We sell garden machines under our own brand and have them made under contract.
Owners of large lawns are asking us for a robotic lawn mower that works alone inside a buried boundary wire.

1. Volume is 20,000 a year. The ex-works cost aim is €450, without the charging station.
2. One person must be able to carry it: at most 15 kg and 800 x 620 x 350 mm.
3. It cuts a swath of at least 210 mm. It sets its own cutting height, from 25 mm or lower to 50 mm or higher.
4. It climbs grass slopes of 45%.
5. It runs at 18 V and mows for 75 minutes on a charge, at an average of 30 W.
6. It docks by itself at our present station, which supplies 28 V DC. Two sprung contacts press inward with 10 N each on the two sides of a wedge, 262 mm above the ground. The wedge is 102 mm wide and narrows to 87 mm over 66 mm toward the front.
7. It senses our boundary and guide wires, and it reports its position and takes commands over the mobile network.
8. Cutting stops within 2 seconds when the machine is lifted or when a stop control on top is pressed. It notices an obstacle that it touches from any side. IEC 60335-2-107 applies.
9. Protection is IP44. It stays outdoors all season in sun and rain.
10. The owner lays it on its back and changes the cutting edges with a screwdriver, removing nothing else.
11. It travels in vans; allow for jolts of 3 g.

## Design

**What the slope and the battery allow**

I size everything for the full 15 kg, which weighs 147 N. A 45% slope is 24.2 degrees, so gravity pulls back with 147 x 0.41 = 60 N. I add 13 N for rolling on grass, a tenth of the load on the ground. With wheels of 118 mm radius over the lugs, two driven wheels need 73 x 0.118 / 2 = 4.3 N m each.

Energy is the other limit. 30 W for 75 minutes is 37.5 Wh. A 2 Ah pack at 18 V holds 36 Wh and fails, so I take 4 Ah, or 72 Wh. The surplus covers ageing, cold and the way home.

**Layout**

Two rear wheels drive and steer by their difference in speed, and two casters carry the nose. A steered axle would need a linkage and an actuator of its own, and it couldn't turn on the spot to line up with the station. The track is 450 mm, and the caster stems stand 365 mm ahead of the axle. The cutter sits between them, 225 mm ahead of the axle. Its blade tips stay about 155 mm inside the skirt at the sides; whether that keeps feet away must be tried with the standard's foot probe.

A fixed bar blade is simple, but it hits a stone with the energy of the whole rotor. I use a disc with three thin swinging blades on a 240 mm circle. At 2,300 rpm the tips move at 29 m/s. A blade weighs about 2.5 g, so it carries about 0.8 J and folds back when it hits something.

**Wheels**

Each wheel has a 42 mm brushless motor with a 36:1 planetary gearbox, rated at 4.4 N m and 9 peak. At 210 degrees per second the mower travels at 0.43 m/s. The margin over 4.3 N m is thin at 15 kg and better at the 13.3 kg I expect.

The wheel's middle lies 41 mm outside the gearbox's own shaft support, and the 6802 bearing in the motor flange lies 12 mm outside it. If the driven wheels carry all the weight, that bearing takes 74 x 41 / 12 = 250 N. At 3 g it takes about 760 N, just under its static rating of roughly 0.8 kN.

The shaft has a 13 mm hexagon. Driving the glass-filled polypropylene wheel directly with it would press about 23 MPa into the corners at 9 N m over 14 mm of length. A cold-headed steel hub with a 22 mm hexagon brings that down to about 8 MPa. The wheel nut clamps this hub against the shaft's shoulder, steel on steel, so creep in the plastic can't loosen it.

The casters turn on bent 8 mm stainless rod. Half the machine's weight on one caster at 3 g is 221 N, 42 mm from the upper bend: 221 x 42 / 50 = 186 MPa, or about 265 inside the tight bend. The rod must be ordered cold-drawn, which yields at about 350; annealed 304 yields near 200.

**Moving the cutter without letting water in**

Raising the whole chassis on its wheels would take several linked movements. I lift only the cutting disc and its motor, which sits in a cup that slides on two acetal rails from 20 to 60 mm. A screw of 3 mm lead and 12.3 mm mean diameter has a thread angle of 4.4 degrees. It holds without a brake if friction exceeds tan 4.4 = 0.08, and acetal on polyamide has about 0.2. A 75 rpm gear motor, geared 24:30, moves the cup at 3 mm/s. I allow 60 N for weight, bellows and friction. That needs about 0.11 N m at the screw, against 0.15 rated.

The cost aim decides this mechanism's materials. Screw, gears and half nut are moulded in acetal and polyamide, where a machined spindle and nut would need cutting on every unit. The half nut wraps round the back of the screw, so the cup's overhang pulls it into the thread.

A rubber bellows closes the opening between cup and chassis. The rest of the chassis is a closed box of two PC-ABS mouldings. A 5 mm foam cord between them is squeezed to 3.5 mm by 14 screws. Lip seals close the wheel shafts, and a membrane lets the box breathe.

**A body that feels**

A switch behind the front bumper would miss side contacts and lifting. I float the whole outer body on four posts instead. Each bends on a close-wound spring, 45 mm under its ball, by up to 13 degrees; that gives 45 x sin 13 = 10 mm any way. The front posts also slide up 10 mm. Magnets under the posts then move away from Hall sensors. I estimate that the springs hold the body centred up to 23 N, while its own weight on the slope pulls with about 14 N.

The stop signal brakes wheels and disc. The lift signal brakes only the disc, so that the mower can back off. The stop button stays on the chassis and works through its wall by a magnet, so there is no hole to seal.

Body and cover are ASA for the sun. At 20,000 a year injection tools pay, and they form the screw wells and the seats for the posts' rubber sockets in the same shot. A thermoformed shell would need these added. The body is held only by its ball sockets, so the carrying grip is moulded into the chassis floor under the tail.

**Boards, leads and docking**

The main board stands across the rear and carries all three large motor drives. Loop coils on it and on a board in the nose stand upright, to sense the wires' vertical field. The communication board hangs under the lid, with the modem's aerial stuck up there away from copper. The ribbon between the halves has a loop, so it can be plugged in with the lid held 150 mm up. The cutting motor's lead has slack for the height travel.

Two stainless plates show their edges on the flanks of the nose. Their lead ends in a sealed plug under the chassis, so the body comes off for service.

**Assembly**

Casters and wheel drives go into the lower chassis first, then the finished height unit, boards and battery. The upper half closes the box. Bellows, guard, disc and skid plate follow from below, then the wheels. The body snaps on next, and the charging plug and rear panel come last.

For a blade change, the owner turns the idling skid plate until its 14 mm holes show the blade screws. The screw comes out through the hole and the blade slides out sideways.

**Check against the brief**

- Cost: not costed; pieces, tools and assembly have still to be priced against €450. The moulded height drive, steering by the drive wheels and the shared main board serve it.
- Size and mass: met, about 724 x 560 x 314 mm and 13.3 kg against 800 x 620 x 350 mm and 15 kg.
- Cut: met, 240 mm wide against 210, and 20 to 60 mm high against 25 to 50.
- Slope: torque not shown, as 4.3 N m against 4.4 holds only while both wheels share the load and the grass adds no more than the 13 N allowed; beyond that the motors run above their rating, toward the 9 N m peak. The drag must be measured, and the gear ratio raised if it is higher. Grip is to be tested: with four fifths of the weight on the driven wheels, the lugs need a friction of about 0.7.
- Running time: met on capacity, 72 Wh against 37.5. The 30 W average is to be tested.
- Docking: the contact sizes are met; docking itself and charging from 28 V are to be tested.
- Wire sensing, position reports and mobile link: position reports are not met, as the communication board still needs a satellite receiver and aerial, which the model lacks; the rest is to be tested.
- Stopping within 2 seconds, lift and collision sensing, and the standard: not met when the machine is lifted at the rear; the rest is to be tested. A touch below about 23 N doesn't move the body. Only the front posts feel a lift; when the machine is raised by its tail or its grip, a tilt sensor on the main board, not in the model yet, is to stop the disc. I set it at 30 degrees, because the slope's 24.2 must pass. On level ground the tail, 0.54 m behind the casters' ground contact, has by then risen 0.54 x 0.5 = 0.27 m with the blades still turning. Before release the mower must also get sensors that stop the disc as soon as the tail or the grip is raised. How the grip can feel a hand, and how the rear posts can feel the body being pulled up, has still to be worked out; the model doesn't have these sensors yet.
- IP44 and a season in sun and rain: to be tested. A plugged port in the floor allows a leak test on each unit.
- Blade change: met, one slotted screw per blade.
- 3 g: to be tested. The wheel bearing is within a tenth of a rough rating, which its maker must confirm, and the gearbox support's load must be agreed with its supplier.

Two weak spots remain. The roots of most ribs and bosses are sharp and will raise stress; they need radii before the tools are cut. At the lowest cut, the skid cap's screw heads clear the ground by only 7 mm; if they catch in mowing trials, the cap must become flatter.

design.py (build123d, millimetres) builds the pieces and their assembly, and ends with product, the parts list, where each made piece names the folder of its shop programs. Its other words: bodies: what moves as one, the first standing still; joins: how the copies of a body hold; joints: a tree, each at 0 in the pose drawn; stops: copies that meet at the end of a range; loops: pins that close a linkage; couples: gears, screws, belts and cables; rolls: how it runs on the floor; springs: their two ends; cables: drawn only; order: each copy with the way it comes from, and how far; show: about six seconds of the product at work; along: threaded on before the wire is fixed; slings: cloth or cord fast to two bodies; yearly: how many are made in a year; spec: the ratings, loads, sizes and flows of such a product; drives: what moves each axis; tools: tool points with their payload. Part 1 of 3:

FILE: design.py
"""Robotic lawn mower. x to its right, y forward, z up; the origin is on the floor under the middle of the rear axle."""
import math
from collections import Counter, defaultdict
from functools import cache
from itertools import pairwise

from build123d import *


# ---------------------------------------------------------------- styled surfaces
# A styled surface is a cage of character lines. Each line is rounded into its neighbours over a share of the way to them.


def stations(blends):
    """Places along a cage at which its rounds and flats begin, turn and end; blends: (before, after) for each line."""
    out = [0]
    for i, (before, after) in enumerate(blends):
        if i - before > out[-1] + 1e-6:
            out += [(out[-1] + i - before) / 2, i - before]
        if before and after:
            out += [i, i + after]
    return out


def along(line, u):
    i = min(int(u), len(line) - 2)
    return Vector(line[i]) * (i + 1 - u) + Vector(line[i + 1]) * (u - i)


def net(cage, across, down):
    lines = [[along(rib, v) for rib in cage] for v in down]
    return [[along(line, u) for line in lines] for u in across]


def tiles(points):
    """The patches of a net on the right side, and their mirror images."""
    right = [[row[j:j + 3] for row in points[i:i + 3]] for i in range(0, len(points) - 2, 2) for j in range(0, len(points[0]) - 2, 2)]
    return right + [[[Vector(-p.X, p.Y, p.Z) for p in row] for row in patch[::-1]] for patch in right]


def spot(p):
    return tuple(round(v + 1.234e-5, 3) + 0.0 for v in p)


def sunk(patches, depth):
    """The same patches, depth further in."""
    normals = defaultdict(Vector)
    for p in patches:
        for i in (0, 2):
            for j in (0, 2):
                normals[spot(p[i][j])] += (p[1][j] - p[i][j]).cross(p[i][1] - p[i][j]) * (1 if i == j else -1) + (p[2][2] - p[0][0]).cross(p[0][2] - p[2][0]) / 1000

    def shift(p, i, j):
        near = [normals[spot(p[a][b])].normalized() for a in ((0, 2) if i == 1 else (i,)) for b in ((0, 2) if j == 1 else (j,))]
        mean = sum(near, Vector()) / len(near)
        return mean * (depth / mean.dot(mean))

    return [[[p[i][j] - shift(p, i, j) for j in range(3)] for i in range(3)] for p in patches]


def sheet(patches, outer, inner):
    """The solid wall that lies between two depths under a styled surface."""
    borders = lambda p: (p[0], p[2], [row[0] for row in p], [row[2] for row in p])
    name = lambda border: frozenset(map(spot, border))
    uses = Counter(name(b) for p in patches for b in borders(p))
    front, back = sunk(patches, outer), sunk(patches, inner)
    rim = [[a, b] for p, f, k in zip(patches, front, back) for own, a, b in zip(borders(p), borders(f), borders(k)) if uses[name(own)] == 1 < len(name(own))]
    return Solid(Shell([Face.make_bezier_surface(p) for p in front + back + rim]))


def beneath(solids, patches, depth, keep=min):
    """What lies of each solid under (or, with keep=max, over) a styled surface."""
    surface = Shell([Face.make_bezier_surface(p) for p in sunk(patches, depth)])
    return [keep(s.split(surface, Keep.ALL).solids(), key=lambda part: part.center().Z) for s in solids]


def seam(half, gap):
    """A cutter through the skin along a closed seam, gap outside it; half: (x, y, z, length of the round, outward lean) from the rear to the front."""
    knots = half + [(-x, *rest) for x, *rest in half[::-1]]
    points, rings = [Vector(k[:3]) for k in knots], [[], [], [], []]
    for i, (p, knot) in enumerate(zip(points, knots)):
        a, b = (Vector(d.Y, -d.X).normalized() for d in (p - points[i - 1], points[(i + 1) % len(points)] - p))
        out, lean, reach = (a + b) / (1 + a.dot(b)), knot[4], 11 / math.hypot(1, knot[4])
        p += (out - Vector(0, 0, lean)) * (gap / math.hypot(1, lean))
        high, low = (p + (out * lean + Vector(0, 0, 1)) * way * reach for way in (1, -1))
        for ring, q in zip(rings, (Vector(low.X, low.Y, 150), low, high, Vector(high.X, high.Y, 340))):
            ring.append(q)
    legs = [(points[(i + 1) % len(points)] - p).length for i, p in enumerate(points)]
    share = lambda i, leg: min(knots[i % len(knots)][3] / legs[leg], 0.45)
    wires = []
    for ring in rings:
        ring, edges = ring + ring[:2], []
        for i in range(len(knots)):
            j = (i + 1) % len(knots)
            start, end, after = along(ring, i + share(i, i)), along(ring, i + 1 - share(j, i)), along(ring, i + 1 + share(j, j))
            edges += [Edge.make_line(start, end), Edge.make_bezier(end, ring[i + 1], after)]
        wires.append(Wire(edges))
    return Solid.make_loft(wires, ruled=True)


# ---------------------------------------------------------------- features of moulded pieces
SIDES = (-1, 1)
ADD, CUT = Mode.ADD, Mode.SUBTRACT
ALONG_X, ALONG_Y = Plane.YZ, Plane.XZ  # sketch planes: (y, z) toward +x, and (x, z) toward -y
SCREW, SMALL_SCREW = (4.2, 3.3, 4.6, 8.6), (2.9, 2.3, 3.2, 6.2)  # thread-forming screws: thread, pilot, clearance hole, boss
COVE, THIN_COVE = 1.5, 1.2  # radii of the inside corners between walls: half the wall


def tan(degrees):
    return math.tan(math.radians(degrees))


def polar(r, degrees):
    return r * math.cos(math.radians(degrees)), r * math.sin(math.radians(degrees))


def pairs(*places):
    return [(s * x, *rest) for x, *rest in places for s in SIDES]


def both(half):
    """A whole outline from its right half, which runs from the rear to the front."""
    return half + [(-x, *rest) for x, *rest in half[::-1]]


def box(x0, x1, y0, y1, r=0):
    return [(x0, y0, r), (x1, y0, r), (x1, y1, r), (x0, y1, r)]


def outline(corners, z=0, inset=0, slope=0):
    """A wire through corners (x, y, radius), anticlockwise, drawn in by inset; it rises by slope along y."""
    points, turns = [Vector(c[:2]) for c in corners], []
    for i, (p, corner) in enumerate(zip(points, corners)):
        a, b = (p - points[i - 1]).normalized(), (points[(i + 1) % len(points)] - p).normalized()
        p += Vector(-a.Y - b.Y, a.X + b.X) * (inset / (1 + a.dot(b)))
        half = math.radians(a.get_angle(b)) / 2
        r = corner[2] and max(corner[2] - math.copysign(1, a.cross(b).Z) * inset, 0.3)
        turn = (p - a * r * math.tan(half), p + (b - a).normalized() * r * (1 / math.cos(half) - 1), p + b * r * math.tan(half))
        turns.append([Vector(q.X, q.Y, z + slope * q.Y) for q in turn])
    edges = []
    for i, turn in enumerate(turns):
        edges += [Edge.make_line(turns[i - 1][2], turn[0])] + ([Edge.make_three_point_arc(*turn)] if corners[i][2] else [])
    return Wire(edges)


def prism(corners, z0, z1, inset=0, draft=1, edge=0):
    """The outline holds at z0 and narrows by the draft toward z1, where its edge may be bevelled."""
    lean, way = abs(z1 - z0) * tan(draft), math.copysign(1, z1 - z0)
    levels = [(z0, inset), (z1 - way * edge, inset + lean), (z1, inset + lean + edge)] if edge else [(z0, inset), (z1, inset + lean)]
    return Solid.make_loft([outline(corners, *level) for level in levels], ruled=True)


def spun(profile):
    """A profile of (radius, z) turned about z."""
    return Solid.revolve(Face(Wire.make_polygon([(r, 0, z) for r, z in profile])), 360, Axis.Z)


def peg(d, z0, z1, draft=1):
    """Diameter d holds at z0 and narrows by the draft toward z1."""
    return spun([(0, z0), (d / 2, z0), (d / 2 - abs(z1 - z0) * tan(draft), z1), (0, z1)])


def Prism(*sizes, mode=ADD, **more):
    add(prism(*sizes, **more), mode=mode)


def Spun(profile, mode=ADD):
    add(spun(profile), mode=mode)


def Peg(d, z0, z1, draft=1):
    add(peg(d, z0, z1, draft))


def Bore(d, z0, z1, draft=0):
    add(peg(d, z0, z1, draft), mode=CUT)


def rib(a, b, z0, z1, root=2.2, draft=0.6):
    """A rib from a to b, root thick at z0."""
    a, b = Vector(a), Vector(b)
    side = Vector(a.Y - b.Y, b.X - a.X).normalized() * root / 2
    return prism([(p.X, p.Y, 0) for p in (a - side, b - side, b + side, a + side)], z0, z1, draft=draft)


def bearing_seat(d, mouth, floor):
    """The wall of a bearing's seat from its lead-in to its shoulder, as (radius, z): 0.1 tight there, with half a degree of draft.
    The fit only centres the ring: its shaft's clip, screw or wheel keeps it in."""
    way = math.copysign(0.5, floor - mouth)
    r = d / 2 - 0.05 + abs(floor - mouth - way) * tan(0.52)
    return [(r + 0.5, mouth), (r, mouth + way), (d / 2 - 0.05, floor)]


def pilot(z, way, depth=14, screw=SCREW):
    """The hole for a thread-forming screw that enters at z, with its lead-in."""
    r = screw[1] / 2
    return spun([(0, z - way), (r + 0.5, z - way), (r + 0.5, z), (r, z + way * 0.8), (r - depth * tan(0.55), z + way * depth), (0, z + way * depth)])


def Pilot(*sizes):
    add(pilot(*sizes), mode=CUT)


def placed(places, *solids):
    return [Pos(*place) * solid for place in places for solid in solids]


def sharp_edges(part, inside, low, high):
    """The edges between two heights at which faces meet in an inside, or an outside, corner."""
    beside = defaultdict(list)
    for face in part.faces():
        for edge in face.edges():
            beside[edge].append((edge, face))
    found = []
    for uses in beside.values():
        edge = uses[0][0]
        if len(uses) == 2 and low < (edge @ 0.5).Z < high:
            a, b = (face.normal_at(edge @ 0.5) for _, face in uses)
            if a.get_angle(b) > 20 and (a.cross(b).dot(edge % 0.5) < 0) == inside:
                found.append(edge)
    return found


def inside_corners(part, low=-math.inf, high=math.inf):
    return sharp_edges(part, True, low, high)


def rounded(room, low=-math.inf, high=math.inf, r=COVE):
    """A pocket's room, with the corners rounded that it leaves between the walls round it."""
    return room.solid().fillet(r, sharp_edges(room, False, low, high))


# ---------------------------------------------------------------- the body's skin
# Its right half, one rib from the rim to the centre line in each row, from the rear corner round to the nose.
# Lines: rim, hem, lip, shoulder, ridge, brim, foot, top, brow, wing, spine foot, spine edge, crown, centre.
POLE = (0, 230, 304.7)  # where the ribs of the front meet
BODY_RIBS = [
    [(260, -125, 218), (259.8, -125, 224), (259, -124, 239), (231, -92, 297), (177, -111, 307), (165, -124, 296), (150, -142, 283), (137, -146, 284), (126, -148, 286), (116, -150, 287), (104, -152, 288), (80, -156, 291), (40, -161, 293), (0, -161, 293)],
    [(262, -96, 215), (261.8, -96, 221), (261, -96, 238), (236, -68, 298), (179, -90, 309), (165, -97, 301), (152, -102, 286), (140, -104, 288), (128, -106, 289), (117, -107, 290), (104, -108, 291), (78, -110, 298), (39, -112, 301), (0, -112, 301)],
    [(263, -82, 213), (262.8, -82, 220), (262, -80, 237), (238, -55, 298), (180, -76, 311), (164, -86, 309), (162, -84, 286), (141, -84, 288), (128, -85, 290), (117, -86, 291), (104, -87, 292), (77, -88, 300), (38, -89, 303), (0, -89, 303)],
    [(263, -28, 207), (262.8, -25, 216), (261.5, -19, 236), (244, -4, 298), (180, -20, 311), (164, -22, 305), (162, -24, 288), (141, -26, 290), (128, -26, 292), (116, -26, 293), (103, -26, 294), (73, -26, 304), (36, -26, 309), (0, -26, 309)],
    [(262.7, -11, 205), (262.5, -3, 214), (260.5, 7, 235), (245, 16, 297), (180, 0, 311), (166, -6, 302), (154, -8, 290), (141, -8, 291), (128, -8, 292), (116, -8, 293), (103, -8, 294), (71, -8, 305), (35, -8, 310), (0, -8, 310)],
    [(262.8, 11, 203), (262.7, 31, 212), (258, 61, 233), (246, 61, 293), (180, 39, 311), (166, 43, 301), (154, 46, 289), (142, 48, 290), (128, 48, 292), (115, 48, 293), (101, 48, 294), (67, 48, 308), (33, 48, 313), (0, 48, 313)],
    [(266.6, 44, 121), (271.1, 110, 138), (263, 129, 182), (254, 131, 230), (178, 98, 277), (170, 103, 277), (161, 108, 279), (151, 118, 285), (136, 118, 288), (116, 117, 290), (96, 116, 293), (63, 115, 308), (31, 115, 314), (0, 115, 314)],
    [(270, 71, 63), (276.6, 169, 84), (267.5, 180, 130), (263.5, 182, 175), (213, 174, 224), (205, 181, 223), (196, 187, 227), (167, 190, 274), (149, 187, 283), (119, 184, 286), (89, 180, 289), (59, 170, 304), (29, 165, 312), (0, 165, 312)],
    [(281.2, 204, 56), (279.8, 206, 66), (273, 217, 99), (270, 219, 135), (255, 238, 163), (249, 246, 168), (242, 256, 173), (216, 274, 234), (190, 266, 256), (136, 250, 276), (82, 235, 284), (56, 215, 300), (27, 198, 308), (0, 196, 309)],
    [(277.5, 278, 58), (277, 278, 67), (273.5, 282, 103), (271, 283, 142), (259, 295, 158), (250, 298, 166), (242, 302, 173), (224, 314, 218), (198, 306, 241), (137, 290, 267), (76, 275, 280), (53, 245, 296), (25, 220, 305), (0, 213, 307)],
    [(263, 375, 61), (262.8, 375, 68), (261.5, 375, 106), (259, 375, 146), (246, 374, 160), (240, 373, 167), (234, 372, 174), (216, 372, 207), (195, 362, 226), (131, 333, 257), (68, 305, 275), (48, 266, 293), (23, 235, 303), (0, 222, 305.8)],
    [(252, 425, 62), (251.8, 425, 69), (249, 420, 108), (246, 412, 148), (235, 408, 162), (230, 406, 168), (225, 404, 175), (208, 404, 201), (189, 392, 219), (124, 358, 252), (60, 323, 273), (42, 279, 291), (20, 245, 302), POLE],
    [(224, 474, 62), (223.8, 473.8, 69), (221, 467, 120), (214, 450, 170), (206, 443, 177), (202, 440, 180), (198, 437, 184), (190, 432, 196), (174, 416, 213), (111, 378, 247), (50, 337, 270), (35, 288, 290), (17, 252, 301), POLE],
    [(152, 504, 62), (152, 503.8, 69), (150, 500, 120), (146, 488, 170), (143, 478, 177), (141, 474, 180), (139, 470, 184), (135, 463, 194), (125, 444, 211), (80, 398, 244), (35, 348, 268), (25, 296, 289), (12, 258, 300), POLE],
    [(86, 512, 62), (86, 511.8, 69), (86, 510, 112), (85, 506, 152), (84, 494, 170), (83, 489, 176), (82, 484, 182), (80, 476, 193), (74, 456, 210), (48, 407, 243), (22, 354, 267), (16, 300, 288), (8, 261, 300), POLE],
    [(43, 514, 62), (43, 513.8, 69), (43, 512, 112), (43, 508, 152), (42, 497, 170), (42, 492, 176), (41, 487, 182), (40, 480, 193), (37, 460, 210), (24, 410, 243), (11, 356, 267), (8, 302, 288), (4, 263, 299.5), POLE],
]
BODY_LINE_BLENDS = [(0, 0), (0.15, 0.15), (0.2, 0.12), (0.14, 0.22), (0.2, 0.5), (0.5, 0.22), (0.25, 0.3), (0.3, 0.7), (0.3, 0.2), (0.8, 0.7), (0.3, 0.5), (0.5, 0.5), (0.5, 1), (0, 0)]
BODY_RIB_BLENDS = [(0, 0.5), (0.5, 0.5), (0.5, 0.15), (0.15, 0.5), (0.5, 0.5), (0.5, 0.3), (0.7, 0.75), (0.25, 0.25), (0.75, 0.4), (0.6, 0.5), (0.5, 0.6), (0.4, 0.4), (0.6, 0.5), (0.5, 0.5), (0.5, 0.5), (0.5, 1), (0, 0)]
SHOULDER = 3  # the line at which the sides and the tail turn into the roof
TAIL_Y, TAIL_BOW = -186, 0.0009  # the tail's lip in plan: y = TAIL_Y + TAIL_BOW x^2
TAIL_X = [204, 186, 166, 150, 137, 126, 113, 86, 43, 0]  # where the lines from the ridge inward cross the lip
TAIL_LEVELS = [(218, -0.7), (224, -0.5), (239, 0)]  # rim, hem and lip: height, and draft in y; the lip doesn't tuck in


def tail_y(x):
    return TAIL_Y + TAIL_BOW * max(abs(x), TAIL_X[-2]) ** 2


@cache
def skin():
    """The outer surface that body, cover, insert and bumper share: its roof, and the band of sides and tail."""
    ribs = [*BODY_RIBS, [(0, y, z) for _, y, z in BODY_RIBS[-1]]]
    tail = [ribs[0][:SHOULDER + 1]] + [[*((x, tail_y(x) + dy, z) for z, dy in TAIL_LEVELS), top] for x, top in zip(TAIL_X, ribs[0][SHOULDER + 1:])]
    lines = stations(BODY_LINE_BLENDS)
    low, high = [v for v in lines if v <= SHOULDER], [v for v in lines if v > SHOULDER]
    forward = [BODY_RIB_BLENDS[0][1], *(u for u in stations(BODY_RIB_BLENDS) if u > BODY_RIB_BLENDS[0][1])]
    roof = net(ribs, forward, high)
    band = net(tail, [v - SHOULDER for v in high[::-1]], low) + net(ribs, [0, *forward], low)
    eaves = roof[0][::-1] + [roof[0][0]] + [rib[0] for rib in roof]
    return tiles(roof), tiles([[*rib, eave] for rib, eave in zip(band, eaves)])


# The rear panel's right half, one rib from the top down in each row, from the centre line round to the side.
# Lines: top, lip, under the lip, waist, badge foot, hip, sill, knee, scoop, bottom.
PANEL_RIBS = [
    [(0, -177.5, 253), (0, -185, 237), (0, -191, 220), (0, -199, 188), (0, -205, 157), (0, -201, 141), (0, -198.5, 138), (0, -199, 93), (0, -184, 76), (0, -184, 57)],
    [(22, -177.5, 253), (22, -185, 237), (22, -191, 220), (22, -199, 188), (20, -205, 157), (22, -201, 141), (22, -198.5, 138), (22, -199, 93), (26, -184, 76), (28, -184, 57)],
    [(63, -175.5, 253), (63, -183.5, 237), (61, -189.5, 220), (53, -198, 188), (43, -204, 157), (42, -200.6, 141), (43, -198.1, 138), (46, -198.6, 93), (54, -183, 76), (58, -183, 57)],
    [(70, -174.5, 253), (70, -182.5, 237), (71, -184.5, 220), (65, -193, 188), (55, -199.5, 156), (50, -200, 142), (51, -197.7, 139), (60, -198.2, 93), (66, -182, 76), (74, -182, 57)],
    [(77, -173.5, 253), (77, -181.5, 237), (76, -178.5, 220), (72, -177.5, 189), (60, -192, 160), (56, -197, 150), (56, -197.2, 145), (72, -197.6, 93), (76, -181.5, 76), (85, -181, 57)],
    [(92, -171.5, 253), (92, -179.5, 237), (92, -176.5, 220), (92, -175, 188), (84, -189.5, 160), (82, -194.5, 151), (82, -194.7, 146), (80, -196.6, 93), (84, -190, 76), (94, -181, 56)],
    [(128, -164.5, 253), (128, -171.5, 237), (128, -169.5, 220), (130, -168, 187), (126, -182, 160), (126, -187, 151), (126, -187, 146), (124, -187, 92), (122, -181, 75), (122, -173, 54)],
    [(176, -151, 253), (176, -157, 237), (176, -156, 220), (177, -152, 185), (178, -164.5, 160), (178, -169, 151), (178, -168.8, 146), (176, -166, 90), (171, -160.5, 74), (163, -153, 52)],
    [(180, -60, 253), (180, -60, 237), (180, -60, 220), (182, -58, 185), (185, -55, 160), (186, -54, 151), (186, -54, 146), (185, -52, 88), (179, -50, 70), (170, -50, 45)],
]
PANEL_LINE_BLENDS = [(0, 0), (0.2, 0.2), (0.15, 0.1), (0.12, 0.12), (0.1, 0.2), (0.2, 0.5), (0.5, 0.04), (0.05, 0.12), (0.15, 0.2), (0, 0)]
PANEL_RIB_BLENDS = [(0, 0), (1, 0.85), (0.07, 0.22), (0.25, 0.18), (0.18, 0.15), (0.3, 0.4), (0.6, 0.55), (0.45, 0.3), (0, 0)]


@cache
def panel_skin():
    return tiles(net(PANEL_RIBS, stations(PANEL_RIB_BLENDS), stations(PANEL_LINE_BLENDS))[::-1])


# ---------------------------------------------------------------- body, cover and bumpers
BODY_WALL, COVER_WALL, DECK_TOP, DECK_UNDER, SEAM_GAP = 3.2, 2.5, 2.7, 5.7, 0.45
COVER_SEAM = [(46, -174, 259, 30, 1.3), (106, -165, 259, 10, 1), (122, -147, 284, 6, 0.4), (133, -104, 288, 6, 0.15), (151, -87, 287, 6, 0.1), (151, -10, 290, 30, 0.1), (150, 110, 285, 30, 0.15),
              (158, 182, 278, 22, 0.3), (216, 288, 228, 26, 0.6), (217, 350, 212, 26, 0.6), (204, 408, 202, 20, 0.6), (180, 437, 199, 20, 0.6), (132, 459, 198, 20, 0.6), (76, 472, 197, 10, 0.3), (56, 369, 260, 10, 0.15)]
INSERT_SEAM = [(35, 114, 312, 5, 0.12), (52, 103, 309, 5, 0.12), (75, 146, 299, 6, 0.12), (60, 240, 294, 30, 0.12), (38, 286, 289, 14, 0.12)]
TAIL_NOTCH = [(156, 213, 0), (122, 247, 14)]  # x, z
HUMP_OPENING = [(157, -82, 2), (168, -80, 4), (168, -22, 8), (157, 0, 1.5)]  # in plan: the finger opening in the inner face of each wheel hump
RECESS = [(58, -88, 7), (44, 28, 7)]  # the button recess under its bevel
RECESS_MOUTH = [(72, -101, 8), (56, 57, 8)]
RECESS_Z, RECESS_SLOPE, RECESS_BEVEL, RECESS_FLOOR = 300.5, 0.07, 13, 291
COVER_SCREWS = pairs((94, -130, 275), (124, 30, 276), (112, 190, 270), (176, 345, 220), (112, 425, 207))
INSERT_SCREWS = pairs((42, 152, 292), (26, 252, 284))
WELL_FLOOR = 2.5
BODY_GATE, GATE_POCKET = (0, 80, 310.7), (8, 0.8)  # the sprue's scar on the deck; across and high, the pocket over it in the cover's underside
FRONT_POST, REAR_POST = (150, 268, 246), (110, -94, 272)  # ball centres
POSTS = pairs(FRONT_POST, REAR_POST)
SOCKET_SEAT, SOCKET_HOLE, SOCKET_WELL = 6, 24, 31  # the well's floor lies so far under the ball
PANEL_TAB_Z, PANEL_WING_Z, PANEL_PROP = 241, 217, (177.5, -88)  # a blow low on the panel turns it about its screws, until its wings bear on two props
PANEL_SCREWS = [(x, tail_y(x) + 15) for x, in pairs((38,), (114,))]
PANEL_HEM, PANEL_HEM_Y = [(156, 39), (176, 39), (156, 60)], -124  # x, z: ahead of this y each wing's lower edge is bevelled on its inner side, so that the mould parts along the outer one
BUMPER_GAP, BUMPER_WALL = 0.2, 5
BUMPER_STUDS = pairs((36, 84), (36, 132), (112, 84), (112, 140), (186, 112))  # x, z
NOSE_Z, PLATE_T, LEAD_Y = 261, 2, 412
NOSE_SCREWS, NOSE_WELL_Z = pairs((25, 392), (21, 428)), 250
NOSE_MAGNET, CORD_CLAMP = (0, 388, 222), (0, 432, 231)  # ends of two pegs under the nose
NOSE_LID = [(51, 372, 2), (42, 448, 2)]


def roof_and_tail():
    roof, band = skin()
    return roof + [p for p in band if p[1][1].Y < -100 and p[0][0].Z > 240]


def under_cover():
    """The patches that cover and deck are cut from."""
    return [p for p in roof_and_tail() if p[2][2].Z > 174]


def recess_rings(out, down):
    mouth, throat = both(RECESS_MOUTH), both(RECESS)
    return [outline(throat, RECESS_FLOOR - (not out), 1 - out), outline(throat, RECESS_Z - down, -out, RECESS_SLOPE), outline(mouth, RECESS_Z + RECESS_BEVEL - down, -out, RECESS_SLOPE)]


def nose_loft(inset, top):
    levels = [(176, 70, 476), (228, 52, 457), (top, 45, 446)]
    return Solid.make_loft([outline(both([(w, 370.5, 6), (w - 9, y, 10)]), z, inset) for z, w, y in levels], ruled=True)


@cache
def make_body():
    whole = sum(skin(), [])
    wells = [(x, y, z, 11) for x, y, z in COVER_SCREWS + INSERT_SCREWS] + [(x, y, z - SOCKET_SEAT, SOCKET_WELL) for x, y, z in POSTS]
    with BuildPart() as deck:
        add(sheet(under_cover(), DECK_TOP, DECK_UNDER))
        add(seam(COVER_SEAM, 3.4), mode=Mode.INTERSECT)
        Prism(both(RECESS_MOUTH), 315, 280, inset=-4, mode=CUT, draft=2)
    with BuildPart() as nose:
        add(beneath([nose_loft(0, NOSE_Z)], skin()[0], 1.6, max))
    with BuildPart() as nose_wells:
        with Locations(*NOSE_SCREWS):
            Peg(13.4, NOSE_Z - 1, NOSE_WELL_Z - WELL_FLOOR)
        for x, y, z in (NOSE_MAGNET, CORD_CLAMP):
            with Locations((x, y)):
                Peg(11, NOSE_Z - 1, z, 2.5)
    fittings = [Pos(x, y) * peg(d + 5, z - WELL_FLOOR, 320, -1.5) for x, y, z, d in wells] + [Pos(x, y) * peg(SCREW[3], PANEL_TAB_Z, 300, -0.7) for x, y in PANEL_SCREWS]
    fittings += [rib((x, y + 2.5), (x, y + 15), 305, PANEL_TAB_Z + 1, 3.1) for x, y in PANEL_SCREWS]
    fittings += [rib(*ends, 315, PANEL_WING_Z + 0.1, 3.6, 0.5) for x, y in pairs(PANEL_PROP) for ends in (((x, y - 40), (x, y)), ((x - 12, y), (x + 12, y)))]
    holes = [Pos(x, y) * spun([(0, z - 4), (hole / 2, z - 4), (hole / 2, z - 0.6), (hole / 2 + 0.6, z), (d / 2, z), (d / 2 + (325 - z) * tan(1.5), 325), (0, 325)])
             for x, y, z, d in wells for hole in [SCREW[2] if d < 20 else SOCKET_HOLE]]
    holes += [Pos(x, y) * peg(SCREW[1], PANEL_TAB_Z - 1, PANEL_TAB_Z + 22, 0.55) for x, y in PANEL_SCREWS]
    holes += [Pos(x, y) * spun([(0, 246), (1.6, 246), (1.6, NOSE_WELL_Z), (4, NOSE_WELL_Z), (4.3, NOSE_Z + 1), (0, NOSE_Z + 1)]) for x, y in NOSE_SCREWS]
    holes += [Pos(x, y) * core for x, y, z in (NOSE_MAGNET, CORD_CLAMP) for core in (peg(6, NOSE_Z + 1, z + 12, 2), peg(SMALL_SCREW[1], z - 1, z + 9.5, 0.55))]
    holes += [Pos(0, LEAD_Y) * peg(14, 250, NOSE_Z + 1)]
    holes += [prism([(s * x, y, r) for x, y, r in HUMP_OPENING][::s], 275, 320, draft=-1) for s in SIDES]
    holes += [ALONG_Y * Pos(x, z) * peg(6.4, -530, -460, 0) for x, z in BUMPER_STUDS]
    with BuildPart() as body:
        add(sheet(whole, 0, BODY_WALL))
        add([seam(COVER_SEAM, SEAM_GAP), ALONG_Y * prism(both(TAIL_NOTCH), 140, 200, draft=0)], mode=CUT)
        add([deck.part, nose.part])
        add(rounded(nose_loft(3, NOSE_Z - 3), NOSE_WELL_Z), mode=CUT)
        add([*beneath(fittings, roof_and_tail(), (DECK_TOP + BODY_WALL) / 2), nose_wells.part])
        add(holes, mode=CUT)
    return body.part


def CoverBosses(screws, patches):
    """Screw bosses that stand on the floors of their wells, cored up to the wall."""
    add(beneath([Pos(x, y) * peg(2 * SCREW[0], z, 325, -0.6) for x, y, z in screws], patches, COVER_WALL / 2))
    surface = Shell([Face.make_bezier_surface(p) for p in patches])
    skin_z = lambda x, y: surface.find_intersection_points(Axis((x, y, 0), (0, 0, 1)))[-1][0].Z
    add([Pos(x, y) * pilot(z, 1, round(skin_z(x, y) - z - 3.6, 1)) for x, y, z in screws], mode=CUT)


@cache
def make_top_cover():
    with BuildPart() as cover:
        add(sheet(under_cover(), 0, COVER_WALL))
        add(seam(COVER_SEAM, -SEAM_GAP), mode=Mode.INTERSECT)
        add(seam(INSERT_SEAM, 0.2), mode=CUT)
        add(beneath([Solid.make_loft(recess_rings(2.5, 1), ruled=True)], roof_and_tail(), COVER_WALL / 2))
        CoverBosses(COVER_SCREWS, roof_and_tail())
        add([Solid.make_loft(recess_rings(0, 0), ruled=True), Pos(BODY_GATE) * peg(GATE_POCKET[0], GATE_POCKET[1], -1, -75)], mode=CUT)
    return cover.part


@cache
def make_top_insert():
    patches = [p for p in skin()[0] if abs(p[2][2].X) < 110 and p[2][2].Z > 268]
    with BuildPart() as insert:
        add(sheet(patches, 0, COVER_WALL))
        add(seam(INSERT_SEAM, -0.2), mode=Mode.INTERSECT)
        CoverBosses(INSERT_SCREWS, patches)
    return insert.part


@cache
def make_rear_panel():
    top = [(200, 30, 0), (200, PANEL_WING_Z, 0), (151, PANEL_WING_Z, 0), (121.6, 246.2, 13)]
    side = [(-30, 30, 0), (-30, 260, 0), (-66, 260, 0), (-74, PANEL_WING_Z, 0), (-86, 176, 3), (-118, 172, 4), (-124, 149, 4), (-96, 143, 3), (-96, 86, 6), (-57, 58, 0), (-73, 30, 0)]
    hems = [ALONG_Y * prism([(s * x, z, 0) for x, z in PANEL_HEM][::s], -PANEL_HEM_Y, 40, draft=-0.55) for s in SIDES]
    label = [p for p in panel_skin() if 90 < p[1][1].Z < 135 and abs(p[1][1].X) < 130]
    with BuildPart() as label_recess:
        add(sheet(label, -1, 0.7))
        add(ALONG_Y * prism(both([(80, 107, 2), (80, 127, 2), (0.7, 127, 0), (0.7, 134, 0)]), 180, 210, draft=0), mode=Mode.INTERSECT)  # with a centre mark above it
    with BuildPart() as tabs:
        for x, y in PANEL_SCREWS:
            with Locations(ALONG_Y * Pos(x, PANEL_TAB_Z)):
                Prism(both([(11, -12, 0), (11, 0, 0)]), 195, -y - 7, draft=0.6)
                Prism(box(-8, 8, -13, -3.4), -y - 8, 196, draft=0.6, mode=CUT)
            with Locations((x, y)):
                Bore(SCREW[2], PANEL_TAB_Z - 5, PANEL_TAB_Z + 1)
    surface = Shell([Face.make_bezier_surface(p) for p in sunk(panel_skin(), 1.5)])
    with BuildPart() as panel:
        add(sheet(panel_skin(), 0, 3))
        add(ALONG_Y * prism(both(top), 20, 220, draft=0), mode=Mode.INTERSECT)
        add([ALONG_X * prism(side, -200, 200, draft=0), label_recess.part], mode=CUT)
        add(hems, mode=CUT)
        add([max(tab.split(surface, Keep.ALL).solids(), key=lambda s: s.center().Y) for tab in tabs.solids()])
    return panel.part


@cache
def make_front_bumper():
    patches = [p for p in sum(skin(), []) if p[1][1].Y > 350 and p[1][1].Z < 190]
    face = [(270, 64, 0), (270, 146, 0), (246, 146, 8), (222, 166, 10), (135, 166, 14), (92, 143, 14)]
    side = [(428, 50, 0), (540, 50, 0), (540, 190, 0), (420, 190, 0), (403, 146, 0)]
    band = [(88, 76, 0), (99, 76, 0), (138, 142, 4), (178, 142, 0), (184, 152, 0), (132, 152, 8)]
    skin_layer = sheet([p for p in patches if abs(p[1][1].X) < 225], -BUMPER_GAP - BUMPER_WALL - 1, -BUMPER_GAP - BUMPER_WALL + 1.2)
    with BuildPart() as bumper:
        add(sheet(patches, -BUMPER_GAP - BUMPER_WALL, -BUMPER_GAP))
        add([skin_layer & ALONG_Y * prism([(s * x, z, r) for x, z, r in band][::s], -540, -380, draft=0) for s in SIDES], mode=CUT)  # a shallow band round each corner
        add(ALONG_Y * prism(both(face), -540, -380, draft=0), mode=Mode.INTERSECT)
        add(ALONG_X * prism(side, -280, 280, draft=0), mode=Mode.INTERSECT)
        studs = []
        for x, z in BUMPER_STUDS:
            point, normal = bumper.part.find_intersection_points(Axis((x, 380, z), (0, 1, 0)))[0]
            neck = (BUMPER_GAP + BODY_WALL + 3.2 * abs(normal.X)) / abs(normal.Y) + 0.1
            studs.append(ALONG_Y * Pos(x, z, -point.Y) * spun([(0, -2.5), (3.1, -2.5), (3.1, neck), (4, neck), (2, neck + 5), (0, neck + 5)]))
        add(studs)
    return bumper.part


PLATE = [(10, 385, 2), (51, 377, 1.5), (43.4, 443, 1.5), (10, 435, 2), (10, LEAD_Y + 3, 1), (2, LEAD_Y + 3, 1), (2, LEAD_Y - 3, 1), (10, LEAD_Y - 3, 1)]  # with a tab that its lead is welded to
PLATE_HOLE = 7.2


@cache
def make_charging_nose():
    lid, under = both(NOSE_LID), NOSE_Z + PLATE_T
    with BuildPart() as nose:
        add(Solid.make_loft([outline(lid, NOSE_Z, 0.1), outline(lid, under), outline(lid, under + 2, 0.15), outline(lid, under + 4.2, 9)], ruled=True))
        for s in SIDES:  # a ridge over each plate
            Prism([(s * x, y, 0) for x, y in ((38, 386), (47, 386), (40, 441), (28, 441))][::s], under + 1.5, under + 5, draft=25)
        Prism(lid, NOSE_Z - 1, under + 1.6, inset=6.5, edge=1.2, mode=CUT)
        for s in SIDES:
            Prism([(s * x, y, 0) for x, y in ((30, 380.4), (58, 374.8), (58, 447.2), (30, 440.4))][::s], NOSE_Z - 1, under, mode=CUT)
        with Locations(*NOSE_SCREWS):
            Peg(6.9, under + 3, NOSE_WELL_Z)
            Pilot(NOSE_WELL_Z, 1, 14, SMALL_SCREW)
    return nose.part


@cache
def make_charging_plate():
    with BuildPart() as plate:
        Prism(PLATE, 0, PLATE_T, draft=0)
        with Locations(*NOSE_SCREWS):
            Bore(PLATE_HOLE, -1, 3)
    return plate.part


# ---------------------------------------------------------------- chassis
AXLE_Z, RIM_Z, RIM_UNDER, FLOOR_Z, FRONT_FLOOR_Z, LOBE_Z, WALL = 118, 160, 152, 74, 106, 124, 3
RIM = both([(146, -153, 20), (184, -72, 30), (184, 48, 24), (140, 80, 24), (137, 203, 18), (192, 226, 28), (192, 312, 28), (138, 338, 18), (120, 412, 24), (50, 426, 90)])
GROOVE, GROOVE_DEPTH, TONGUE = (2.2, 8.2), 5.5, 2  # for a 5 mm seal cord
LUGS = pairs((100, -156.5), (187.5, -60), (164, 67), (141, 184), (195.5, 268), (158, 332.3), (80.7, 423.4))
PAD_X, FLANGE_SCREW, SPIGOT_D = 190, 25, 50
CASTER_X, CASTER_Y, STEM_TOP = 163, 365, 158
SPINDLE_Y, BELLOWS_R = 225, 92
BATTERY, BATTERY_Y, BATTERY_Z = (80, 130, 44), -15, 96
RETAINER_SCREWS, RETAINER_Z = pairs((70, -63), (70, 34)), 143
HOUSING_SCREWS, HOUSING_Z = pairs((52, 106), (54, 273)), 114
BOARD_T, BOARD_NOTCH, CLAMP_REACH = 1.6, 2, 10
MAIN_SLOTS, MAIN_BACKS, LOOP_SLOTS, HEIGHT_SLOTS = (-112, -40, 40, 112), (-79, -14, 14, 79), (-30, 30), (6, 21)
MAIN_Y, MAIN_Z, MAIN_SHOULDER, MAIN_CLAMP_X = -131, 83, 73, 126
LOOP_Y, LOOP_Z, LOOP_SIZE, LOOP_CLAMP_X = 392, 113, (90, 28), 18
SWITCH_AT, SWITCH_WELL, PLUG_AT, INLET_AT = (-104, -90), 9, (100, -84), (-66, 380)
GRIP, GRIP_DEPTH = box(-50, 50, -115, -88, 9), 24  # the carrying grip under the tail, for four fingers
FORKS = {"cutter": (92, 172, 156, 5), "loop": (-76, 260, 150, 4), "charger": (-86, 260, 150, 4.5)}  # x, y, z and diameter of the lead that each grips


def tower(top, floor, screw=SCREW, depth=14.5):
    """A screw boss on a floor (or under a roof), cored from the far side where it is tall: its solids, and its holes."""
    way = math.copysign(1, top - floor)
    if abs(top - floor) > depth + 8:
        shoulder = top - way * depth
        return ([peg(screw[3], top, shoulder - way, -1), peg(screw[3] + 5.4, shoulder, floor - way, -1.2)],
                [peg(screw[3] + 0.6, shoulder - way * 2.5, floor - way * (WALL + 0.5), -1.2), pilot(top, -way, depth, screw)])
    return [peg(screw[3], top, floor - way, -0.6)], [pilot(top, -way, max(depth, abs(top - floor)), screw)]


def Towers(*rows):
    """Each row: the places, then the sizes of their towers."""
    for n, mode in enumerate((ADD, CUT)):
        add([solid for places, *sizes in rows for solid in placed(places, *tower(*sizes)[n])], mode=mode)


def board_slot(floor, seat):
    """A notched rib that takes the lower edge of a board standing along x."""
    return rib((0, -7), (0, 7), floor - 1, seat + 9, 2.6) - prism(box(-3, 3, -0.9, 0.9), seat + BOARD_NOTCH, seat + 10, draft=-0.6)


def tub(inset, top):
    """The tub's outside, or with an inset its room."""
    with BuildPart() as solid:
        Prism(RIM, top, FLOOR_Z + inset, inset=GROOVE[1] + inset - (top - RIM_UNDER) * tan(1), edge=7 - inset * 0.6)
        ramp = [(58 - inset * 0.4, 60, 0), (440, 60, 0), (440, FRONT_FLOOR_Z + inset, 0), (90 - inset * 0.4, FRONT_FLOOR_Z + inset, 0), (58 - inset * 0.4, FLOOR_Z + inset, 0)]
        add(ALONG_X * prism(ramp, -220, 220, draft=0), mode=CUT)
        for s in SIDES:
            Prism(box(*sorted((s * 106, s * 240)), 192, 460, 18), 100, LOBE_Z + inset, inset=-inset, draft=6, mode=CUT)
    return solid.part


@cache
def caster_pocket():
    corner = [(112, 300, 0), (189, 300, 0), (189, 394, 24), (112, 394, 0)]
    with BuildPart() as room:
        Prism(corner, RIM_UNDER + 1, LOBE_Z + WALL, inset=2.8)
        Prism(RIM, RIM_UNDER + 2, LOBE_Z, inset=-0.4, draft=-0.6, mode=CUT)
    with BuildPart() as pocket:
        Prism(corner, RIM_UNDER, LOBE_Z)
        Prism(RIM, RIM_UNDER + 1, LOBE_Z - 1, inset=2.4, draft=-0.6, mode=CUT)
        add(rounded(room.part, high=RIM_UNDER), mode=CUT)
        with Locations((CASTER_X, CASTER_Y)):
            Peg(27, STEM_TOP, LOBE_Z + 1, -0.6)
            add([rib(polar(12, turn), polar(reach, turn), LOBE_Z + 1, RIM_UNDER - 3) for turn, reach in ((0, 24.5), (50, 27), (100, 28), (150, 43.5), (200, 32), (261, 29.5), (325, 30))])
            Spun([(0, LOBE_Z - 1), (11.5, LOBE_Z - 1), *bearing_seat(22, LOBE_Z, LOBE_Z + 7), (9.3, LOBE_Z + 7), (9.6, STEM_TOP - 7), *bearing_seat(22, STEM_TOP, STEM_TOP - 7)[::-1], (0, STEM_TOP)], CUT)  # two 608 bearings
        with Locations(LUGS[11]):
            Peg(9.4, RIM_UNDER, LOBE_Z + 1, -0.6)
    return pocket.part


def motor_pad():
    """The seat of a motor flange on the tub's side; z is along the axle."""
    with BuildPart() as pad:
        Peg(SPIGOT_D + 8.4, PAD_X, 173, -1)
        with GridLocations(2 * FLANGE_SCREW, 2 * FLANGE_SCREW, 2, 2):
            Peg(9.4, PAD_X, 173, -1)
            Pilot(PAD_X, -1, 13.5)
        add([rib(polar(27, turn), polar(32, turn), 173, PAD_X - 1, 3) for turn in range(45, 360, 90)])
    return pad.part


def battery_bay(floor):
    bay = box(-BATTERY[0] / 2, BATTERY[0] / 2, BATTERY_Y - BATTERY[1] / 2, BATTERY_Y + BATTERY[1] / 2, 8)
    with BuildPart() as walls:
        Prism(bay, floor, floor - 1, inset=-4.8, draft=0)
        Prism(bay, 118, floor - 1, inset=-2.6, draft=-0.6)
        Prism(bay, 119, floor, inset=-0.7, draft=0.6, mode=CUT)
        fillet(inside_corners(walls.part), THIN_COVE)
        add([rib((-41.5, BATTERY_Y + dy), (41.5, BATTERY_Y + dy), floor - 1, BATTERY_Z) for dy in (-45, 0, 45)])
    return walls.part


def lead_fork(floor, z, d):
    with BuildPart() as fork:
        add([rib((-5.6, 0), (5.6, 0), floor - 1, z + 9, 3), rib((0, -6), (0, 6), floor - 1, z - 8)])
        Prism(box(-d / 2 + 0.2, d / 2 - 0.2, -3, 3), z - d / 2, z + 10, draft=-0.6, mode=CUT)
    return fork.part


@cache
def make_lower_chassis():
    floor, front = FLOOR_Z + WALL, FRONT_FLOOR_Z + WALL
    axles, pad, spindle = [Plane((0, 0, AXLE_Z), x_dir=(0, 1, 0), z_dir=(s, 0, 0)) for s in SIDES], motor_pad(), Pos(0, SPINDLE_Y)
    groove = prism(RIM, RIM_Z + 1, RIM_Z - GROOVE_DEPTH, inset=GROOVE[0] - 0.1) - prism(RIM, RIM_Z + 2, RIM_UNDER, inset=GROOVE[1] + 0.1, draft=-1)
    # motor cradles and gussets, battery bay
    fittings = [rib((s * 98, -24), (s * 98, 24), floor - 1, 108, 2.6) - ALONG_X * Pos(0, AXLE_Z) * peg(42.4, -120, 120, 0) for s in SIDES] + [battery_bay(floor)]
    gusset = ((126, 70), (161, 70), (173, 82), (174, 149), (170, 149), (126, 82))
    fittings += [rib((s * 125, y), (s * 176, y), floor - 1, 150, 3) & ALONG_Y * prism([(s * x, z, 0) for x, z in gusset][::s], -40, 40, draft=0) for s in SIDES for y in (-31, 31)]
    holes = [axle * spun([(0, 168), (SPIGOT_D / 2 - 0.2, 168), (SPIGOT_D / 2, PAD_X - 0.4), (SPIGOT_D / 2 + 0.4, PAD_X), (0, PAD_X)]) for axle in axles]
    # the cutting unit's seat, and the collar for its bellows
    collar = spun([(BELLOWS_R - 5, FRONT_FLOOR_Z), (BELLOWS_R - 5, front - 1), (BELLOWS_R, front - 1), (BELLOWS_R, FRONT_FLOOR_Z - 8), (BELLOWS_R - 0.8, FRONT_FLOOR_Z - 9.5), (BELLOWS_R - 2.3, FRONT_FLOOR_Z - 9.5), (BELLOWS_R - 2.55, FRONT_FLOOR_Z)])
    fittings += [spindle * collar.fillet(THIN_COVE, inside_corners(collar))]
    fittings += placed(HOUSING_SCREWS, peg(SCREW[3], HOUSING_Z, front - 1, -1), peg(SCREW[3], FRONT_FLOOR_Z + 1, HOUSING_Z - 13))
    fittings += [rib((s * a, y), (s * b, y), front - 1, front + 14) for s in SIDES for a, b, y in ((60, 129, 150), (30, 106, 290))]
    holes += [spindle * peg(88, FRONT_FLOOR_Z - 1, front + 1, -1), *placed(HOUSING_SCREWS, pilot(HOUSING_Z, -1, 10.8))]
    # board seats, and forks for the leads
    back = [(MAIN_Y, 70, 0), (MAIN_Y, 180, 0), (MAIN_Y - 5, 180, 0), (MAIN_Y - 10, RIM_Z - 3, 0), (MAIN_Y - 12, RIM_Z - 4, 0), (MAIN_Y - 12, 86, 0), (MAIN_Y - 4, 70, 0)]
    fittings += placed([(x, MAIN_Y) for x in MAIN_SLOTS], board_slot(floor, MAIN_Z)) + placed([(x, LOOP_Y) for x in LOOP_SLOTS], board_slot(front, LOOP_Z))
    fittings += [rib((x, MAIN_Y - 14), (x, MAIN_Y - BOARD_T / 2 - 0.05), floor - 1, 176, 3.6, 0.55) & ALONG_X * prism(back, -90, 90, draft=0) for x in MAIN_BACKS]
    fittings += [Pos(x, y) * lead_fork(front, z, d) for x, y, z, d in FORKS.values()]
    # the switch's well, the grip, and openings in the floor
    fittings += [Pos(SWITCH_AT) * prism(box(-17.5, 17.5, -14.5, 14.5, 5), floor - 1, FLOOR_Z + SWITCH_WELL + 2)]
    holes += placed([SWITCH_AT], prism(box(-15, 15, -12, 12, 2.5), FLOOR_Z - 1, FLOOR_Z + SWITCH_WELL), prism(box(-9.6, 9.6, -6.45, 6.45), FLOOR_Z, FLOOR_Z + SWITCH_WELL + 3, draft=0))
    holes += [rounded(prism(GRIP, FLOOR_Z - 1, FLOOR_Z + GRIP_DEPTH, draft=3, edge=2), FLOOR_Z), Pos(PLUG_AT) * peg(20, FLOOR_Z - 1, floor + 1, 0), Pos(INLET_AT) * peg(12.3, FRONT_FLOOR_Z - 1, front + 1, 0)]
    with BuildPart() as room:
        add(tub(WALL, RIM_Z + 1))
        fillet(inside_corners(room.part), COVE + WALL)
        Prism(GRIP, floor - 1, FLOOR_Z + GRIP_DEPTH + WALL, inset=-WALL, draft=3, edge=3.5, mode=CUT)
    with BuildPart() as chassis:
        add(tub(0, RIM_UNDER + 1))
        Prism(RIM, RIM_UNDER, RIM_Z)
        fillet(inside_corners(chassis.part), COVE)
        add([caster_pocket(), caster_pocket().mirror(Plane.YZ), *(axle * pad for axle in axles)])
        add(placed(LUGS, peg(9.4, RIM_UNDER, RIM_Z)) + placed(LUGS[:10] + LUGS[12:], peg(9.4, RIM_UNDER, RIM_Z - 17)))
        add([groove, *placed(LUGS, pilot(RIM_Z, -1)), *placed(LUGS[10:12], peg(4.6, RIM_Z - 16.5, LOBE_Z - 1, -1))], mode=CUT)
        add(rounded(room.part, high=RIM_Z), mode=CUT)
        add(fittings)
        add(holes, mode=CUT)
        Towers((RETAINER_SCREWS, RETAINER_Z, floor), (pairs((MAIN_CLAMP_X, MAIN_Y + CLAMP_REACH)), MAIN_Z + MAIN_SHOULDER, floor, SMALL_SCREW, 9),
               (pairs((LOOP_CLAMP_X, LOOP_Y - CLAMP_REACH)), LOOP_Z + LOOP_SIZE[1], front, SMALL_SCREW, 9))
    return chassis.part


POST_HEIGHT, POST_PIVOT, POST_SCREW = 64, 45, 21  # under the ball: seat and bending point; beside it: screws
LIFT_POCKET, COLLISION_POCKET, HALL_DROP = 27, 20, 5  # depths of the posts' pockets; a sensor board lies so far under each floor
POCKETS = [LIFT_POCKET] * 2 + [COLLISION_POCKET] * 2
CONSOLE_Z, SHOULDER_Z, HUMP_Z, SNOUT_Z = 270, 244, 236, 212
FLOAT = 13  # degrees that the posts lean any way: 10 mm at the body
FRONT_REACH, REAR_REACH = (SOCKET_WELL / 2 + 2.8 + POST_PIVOT * math.sin(math.radians(FLOAT)) - (top - RIM_Z - 3) * tan(1) for top in (SHOULDER_Z, CONSOLE_Z))
FRONT_SHOULDERS = both([(138, 215, 8), (164, 226, 7), (164, FRONT_POST[1] - FRONT_REACH, 7), (FRONT_POST[0] - FRONT_REACH, FRONT_POST[1] - FRONT_REACH, 20), (FRONT_POST[0] - FRONT_REACH, 290, 8)])
REAR_SHOULDERS = both([(REAR_POST[0] - REAR_REACH, -104, 7), (REAR_POST[0] - REAR_REACH, REAR_POST[1] + REAR_REACH, 20), (126, REAR_POST[1] + REAR_REACH, 7), (126, -42, 7)])  # the body's socket wells stop against the shoulders
TIERS = [(RIM, 8.5, FRONT_POST[2] - POST_HEIGHT, 8), (box(-138, 138, -143, -54, 20), 0, REAR_POST[2] - POST_HEIGHT, 5), (box(-82, 82, -141, 300, 24), 0, HUMP_Z, 8),
         (box(-46, 46, 200, 408, 20), 0, SNOUT_Z, 6), (box(-61, 61, -109, 49, 12), -0.5, CONSOLE_Z, 2.5), (FRONT_SHOULDERS, 0, SHOULDER_Z, 2), (REAR_SHOULDERS, 0, CONSOLE_Z, 2)]  # outline, inset, top, bevel
STOP_Y, START_Y, LIGHT_Y, BUTTON_TRAVEL, BUTTON_WELL_Z = -61, -20, 9, 4, 257
BUTTON_GUIDES = [(STOP_Y, 294), (START_Y, 288)]  # y and top: they reach up into the caps, above any water on the console
CONSOLE_SCREWS = pairs((45, -93), (44, 33))
INTERFACE_SCREWS, INTERFACE_Z = pairs((39, -66), (39, 12)), 253
RADIO_SCREWS, RADIO_Z = pairs((36, -122), (36, -84)), 215
HALL_SEATS = [(x, y, z - POST_HEIGHT - pocket - HALL_DROP, math.copysign(1, 150 - y)) for (x, y, z), pocket in zip(POSTS, POCKETS)] + [(*NOSE_MAGNET[:2], SNOUT_Z - 8, -1)]  # sensor's x, y; top of the board; way along y to its screw
VENT_Y, SPRUE_AT, SENSOR_WIDE = 180, (20, *BUTTON_GUIDES[0]), 14


def sensor_cheeks(board, root):
    """Two ribs that keep a sensor board from turning about its screw."""
    return [rib((s * (SENSOR_WIDE / 2 + 1.15), -4), (s * (SENSOR_WIDE / 2 + 1.15), 4), root, board - 2, 2) for s in SIDES]

@cache
def make_upper_chassis():
    flange = RIM_Z + WALL
    tongue = prism(RIM, RIM_Z + 1, RIM_Z - TONGUE, inset=GROOVE[0] + 0.25, draft=0) - prism(RIM, RIM_Z + 2, RIM_Z - 3, inset=GROOVE[1] - 0.25, draft=0)
    fittings, holes = [tongue, *placed(LUGS, peg(11, RIM_Z, flange))], placed(LUGS, peg(SCREW[2], RIM_Z - 1, flange + 1, 0))
    # pockets for the posts, and seats for the sensor boards
    for (x, y, z), pocket, (_, _, board, way) in zip(POSTS, POCKETS, HALL_SEATS):
        seat, near, far = z - POST_HEIGHT, Pos(x, y + way * POST_SCREW), Pos(x, y - way * POST_SCREW)
        depth = (seat - board - 3) / 2
        cup = peg(31.5, seat - 1, seat - pocket - 2.5) + peg(35, seat - 1, seat - WALL, 0)
        fittings += placed([(x, y)], cup.fillet(COVE, inside_corners(cup)), *sensor_cheeks(board, board + 3)) + [near * peg(SMALL_SCREW[3], board, seat - 1, -0.6), far * peg(SMALL_SCREW[3], seat - 11, seat - 1, -0.6)]
        holes += [Pos(x, y) * peg(26, seat, seat - pocket, 0.6), near * pilot(board, 1, depth, SMALL_SCREW), near * pilot(seat, -1, depth, SMALL_SCREW), far * pilot(seat, -1, 9, SMALL_SCREW)]
    x, y, board, way = HALL_SEATS[-1]
    near = Pos(x, y + way * POST_SCREW)
    fittings += placed([(x, y)], *sensor_cheeks(board, SNOUT_Z - 2)) + [near * peg(SMALL_SCREW[3], board, SNOUT_Z - 1, -0.6), near * peg(SMALL_SCREW[3], SNOUT_Z - 1, SNOUT_Z + 3)]
    holes += [near * pilot(board, 1, 9, SMALL_SCREW)]
    # button guides, the console's bosses, the sprue's pip, light pipe and vent
    for y, top in BUTTON_GUIDES:
        fittings += placed([(0, y)], peg(12.8, CONSOLE_Z - 1, top, 0.6), peg(13, CONSOLE_Z - 1, BUTTON_WELL_Z - 2))
        holes += [Pos(0, y) * peg(8.5, BUTTON_WELL_Z, top, -0.5)]
    fittings += placed(CONSOLE_SCREWS, peg(SMALL_SCREW[3], CONSOLE_Z - 1, CONSOLE_Z - 11)) + [Pos(SPRUE_AT[:2]) * peg(5, CONSOLE_Z - 1, SPRUE_AT[2])]
    holes += placed(CONSOLE_SCREWS, pilot(CONSOLE_Z, -1, 9, SMALL_SCREW)) + [Pos(0, LIGHT_Y) * peg(5.06, CONSOLE_Z + 1, CONSOLE_Z - 4, 0)]
    holes += [Pos(0, VENT_Y) * place * peg(3.5, HUMP_Z + 1, HUMP_Z - 4, 0) for place in PolarLocations(4.5, 4)]
    with BuildPart() as room:
        for corners, inset, top, bevel in TIERS:
            add(rounded(prism(corners, RIM_Z - 3, top - WALL, inset=inset + WALL - 0.07, edge=bevel - 1.7 if bevel > WALL else 0), RIM_Z))
        fillet(inside_corners(room.part), COVE + WALL)
    with BuildPart() as lid:
        Prism(RIM, RIM_Z, flange)
        for corners, inset, top, bevel in TIERS:
            Prism(corners, RIM_Z + 1, top, inset=inset, edge=bevel)
        fillet(inside_corners(lid.part, high=HUMP_Z + 1), COVE)
        add(room.part, mode=CUT)
        add(fittings)
        add(holes, mode=CUT)
        Towers((INTERFACE_SCREWS, INTERFACE_Z, CONSOLE_Z - WALL, SMALL_SCREW, 14),
               *(([(x, y)], RADIO_Z, (HUMP_Z if y < REAR_SHOULDERS[0][1] else CONSOLE_Z) - WALL, SMALL_SCREW, 14) for x, y in RADIO_SCREWS))
    return lid.part


@cache
def make_seal_cord():
    return prism(RIM, 0, 5, inset=GROOVE[0] + 0.5, draft=0) - prism(RIM, -1, 6, inset=GROOVE[1] - 0.5, draft=0)


@cache
def make_service_plug():
    """Closes the port for the leak test; its stem is squeezed by an eighth of its wall, and a tab pulls it out."""
    with BuildPart() as plug:
        Prism(box(0, 24, -5, 5, 4), 0, -2, draft=2)
        Peg(28, 0, -2.6, 8)
        Spun([(0, -1), (10.35, -1), (10.35, WALL), (10.8, WALL + 0.7), (9, WALL + 3.5), (0, WALL + 3.5)])
        Bore(15, WALL + 3.5, 0, 2)
    return plug.part


@cache
def make_battery_retainer():
    plate = both([(52, -92, 5), (60, -74, 3), (79, -74, 9), (79, -52, 9), (22, -50, 8), (22, 16, 8), (79, 23, 9), (79, 45, 9), (60, 45, 3), (54, 55, 4)])
    pitch = 12  # of the cells between its crossed ribs
    with BuildPart() as lattice:
        Prism(plate, 2, 8, inset=1, draft=0)
        for s in SIDES:
            Prism(box(*sorted((s * 58.5, s * 90)), -100, 100), 1, 10, draft=-1, mode=CUT)
        with Locations(*((pitch * i, pitch * j - 8) for i in range(-5, 6) for j in range(-7, 7) if (i + j) % 2 == 0)):
            Prism([(*polar(pitch, turn), 0) for turn in range(0, 360, 90)], 2, 9, inset=0.9, draft=-0.6, mode=CUT)
    with BuildPart() as retainer:
        Prism(plate, 0, 9)
        Prism(plate, 10, 2.6, inset=2.2, mode=CUT)
        add(lattice.part)
        with Locations(*RETAINER_SCREWS):
            Bore(SCREW[2], -1, 3)
    return retainer.part


@cache
def make_board_clamp():
    with BuildPart() as clamp:
        Prism(box(-5, 5, -CLAMP_REACH - 3.2, 4.5, 1.5), 2.5, 0, draft=0)
        for s in SIDES:
            add(rib((-3.4, -CLAMP_REACH + s * 1.8), (3.4, -CLAMP_REACH + s * 1.8), 1, -3, 1.8, 1))
        Bore(SMALL_SCREW[2], -1, 3)
    return clamp.part


# ---------------------------------------------------------------- buttons and posts
CONSOLE_H, CONSOLE_TOP, BUTTON_SPRING = 15, 2.4, 19
CONSOLE_DRAINS = (-78, -30, 18)  # y of the notches in each side that let out what runs in round the caps
STOP_SIZE, START_SIZE = (70, 30, 31, 4), (60, 44, 25, 2)  # wide, long, top above the console's seat, bevel


def button_outline(size):
    return box(-size[0] / 2, size[0] / 2, -size[1] / 2, size[1] / 2, 7)


@cache
def make_console():
    edge = box(-56, 56, -104, 44, 8)
    with BuildPart() as console:
        Prism(edge, 0, CONSOLE_H, edge=1.5)
        Prism(edge, -1, CONSOLE_H - CONSOLE_TOP, inset=2.3, mode=CUT)
        fillet(inside_corners(console.part), THIN_COVE)
        with Locations(*pairs(*((55, y) for y in CONSOLE_DRAINS)), (0, -103), (0, 43)):
            Prism(box(-5, 5, -5, 5), -1, 4, draft=5, mode=CUT)
        with Locations(*CONSOLE_SCREWS):
            Peg(10.6, 0, CONSOLE_H - 1, -1)
            Bore(7, 2.5, CONSOLE_H + 1, -1)
            Bore(SMALL_SCREW[2], -1, 3)
        for y, size in ((STOP_Y, STOP_SIZE), (START_Y, START_SIZE)):
            with Locations((0, y)):
                Prism(button_outline(size), 12, CONSOLE_H + 1, inset=-0.25, draft=0, mode=CUT)
        with Locations((0, LIGHT_Y)):
            Bore(5.3, 12, CONSOLE_H + 1)
    return console.part


def button(size):
    """A cap that hooks under the console at both sides and lands on two legs, with a stem for its magnet."""
    under, top, bevel, tip = CONSOLE_H - CONSOLE_TOP, size[2], size[3], BUTTON_WELL_Z + BUTTON_TRAVEL - CONSOLE_Z
    with BuildPart() as cap:
        Prism(button_outline(size), under - 2.6, top, draft=0.6, edge=bevel)
        Prism(box(-size[0] / 2 - 2.5, size[0] / 2 + 2.5, -7, 7), under - 2.6, under)
        Prism(button_outline(size), under - 3, top - 2.2, inset=2.2, draft=0.6, edge=bevel - 1.3 if bevel > WALL else 0, mode=CUT)
        fillet(inside_corners(cap.part, low=CONSOLE_H), THIN_COVE)
        for s in SIDES:
            add(rib((s * (size[0] / 2 + 0.2), -6), (s * (size[0] / 2 + 0.2), 6), under - 2, BUTTON_TRAVEL, 2.6))
        Peg(8.3, tip, top - 1, -0.5)
        add([rib(polar(6.5, turn), polar(11, turn), top - 1, BUTTON_SPRING, 1.4) for turn in range(45, 360, 90)])
        Spun([(0, tip), (2.6, tip), (2.56, tip + 3), (2.2, tip + 3), (1.9, top - 2.2), (0, top - 2.2)], CUT)
    return cap.part


@cache
def make_stop_button():
    return button(STOP_SIZE)


@cache
def make_start_button():
    return button(START_SIZE)


BALL_D, SPIGOT, SPIGOT_GRIP, SPIGOT_LENGTH, LIFT = 12, 13, 8.2, 9.5, 10  # post pieces have their origin at the ball's centre
POST_WIRE, POST_TURNS, COIL_TOP = 2.5, 10, -29.5  # the post spring is close-wound, so its wire is its pitch
COIL = (COIL_TOP - (POST_TURNS + 1) * POST_WIRE, COIL_TOP)
PLUNGER_FOOT, ROD_END, CAP_PILOT = -POST_HEIGHT - LIFT_POCKET, -81, 2
PLUNGER_D = 24.7  # across its foot, which stays free in its pocket when it has swollen in water
COLLAR_R, COLLAR_LIP, COLLAR_GROOVE = 14, 15.2, (3 - POST_HEIGHT, 5.2 - POST_HEIGHT)  # a cap's groove for the boot's bead: radii of its root and lip, z of its flanks


def spigot(shoulder, way):
    """As (radius, z) from its shoulder: three turns of a post spring screw onto it."""
    return [(SPIGOT / 2, shoulder), (SPIGOT / 2, shoulder + way * SPIGOT_GRIP), (SPIGOT / 2 - 0.6, shoulder + way * SPIGOT_LENGTH), (0, shoulder + way * SPIGOT_LENGTH)]


def thread_turns(z0, count, inner, outer, wide, lead, flank=20):
    """Turns of a right-hand trapezoidal ridge, wide at its inner radius, whose middle crosses +x at z0."""
    lean = (outer - inner) * tan(flank)
    section = Face(Wire.make_polygon([(inner, 0, -wide / 2), (outer, 0, -wide / 2 + lean), (outer, 0, wide / 2 - lean), (inner, 0, wide / 2)]))
    turn = Solid.sweep(section, Wire([Edge.make_helix(lead, lead, inner)]), is_frenet=True)
    return [Pos(0, 0, z0 + i * lead) * turn for i in range(count)]


def SpigotThread(z0):
    """The two turns of ridge that lie between the spring's three; flatted where the mould parts."""
    r = SPIGOT / 2
    ridge = thread_turns(z0, 1, r - 0.2, r + 0.5, 1.4, POST_WIRE, 35)[0] & prism(box(0.1 - r, r - 0.1, -9, 9), z0 - 5, z0 + 5, draft=0)
    add([Pos(0, 0, i * POST_WIRE) * s for i in range(2) for s in ridge.solids()])
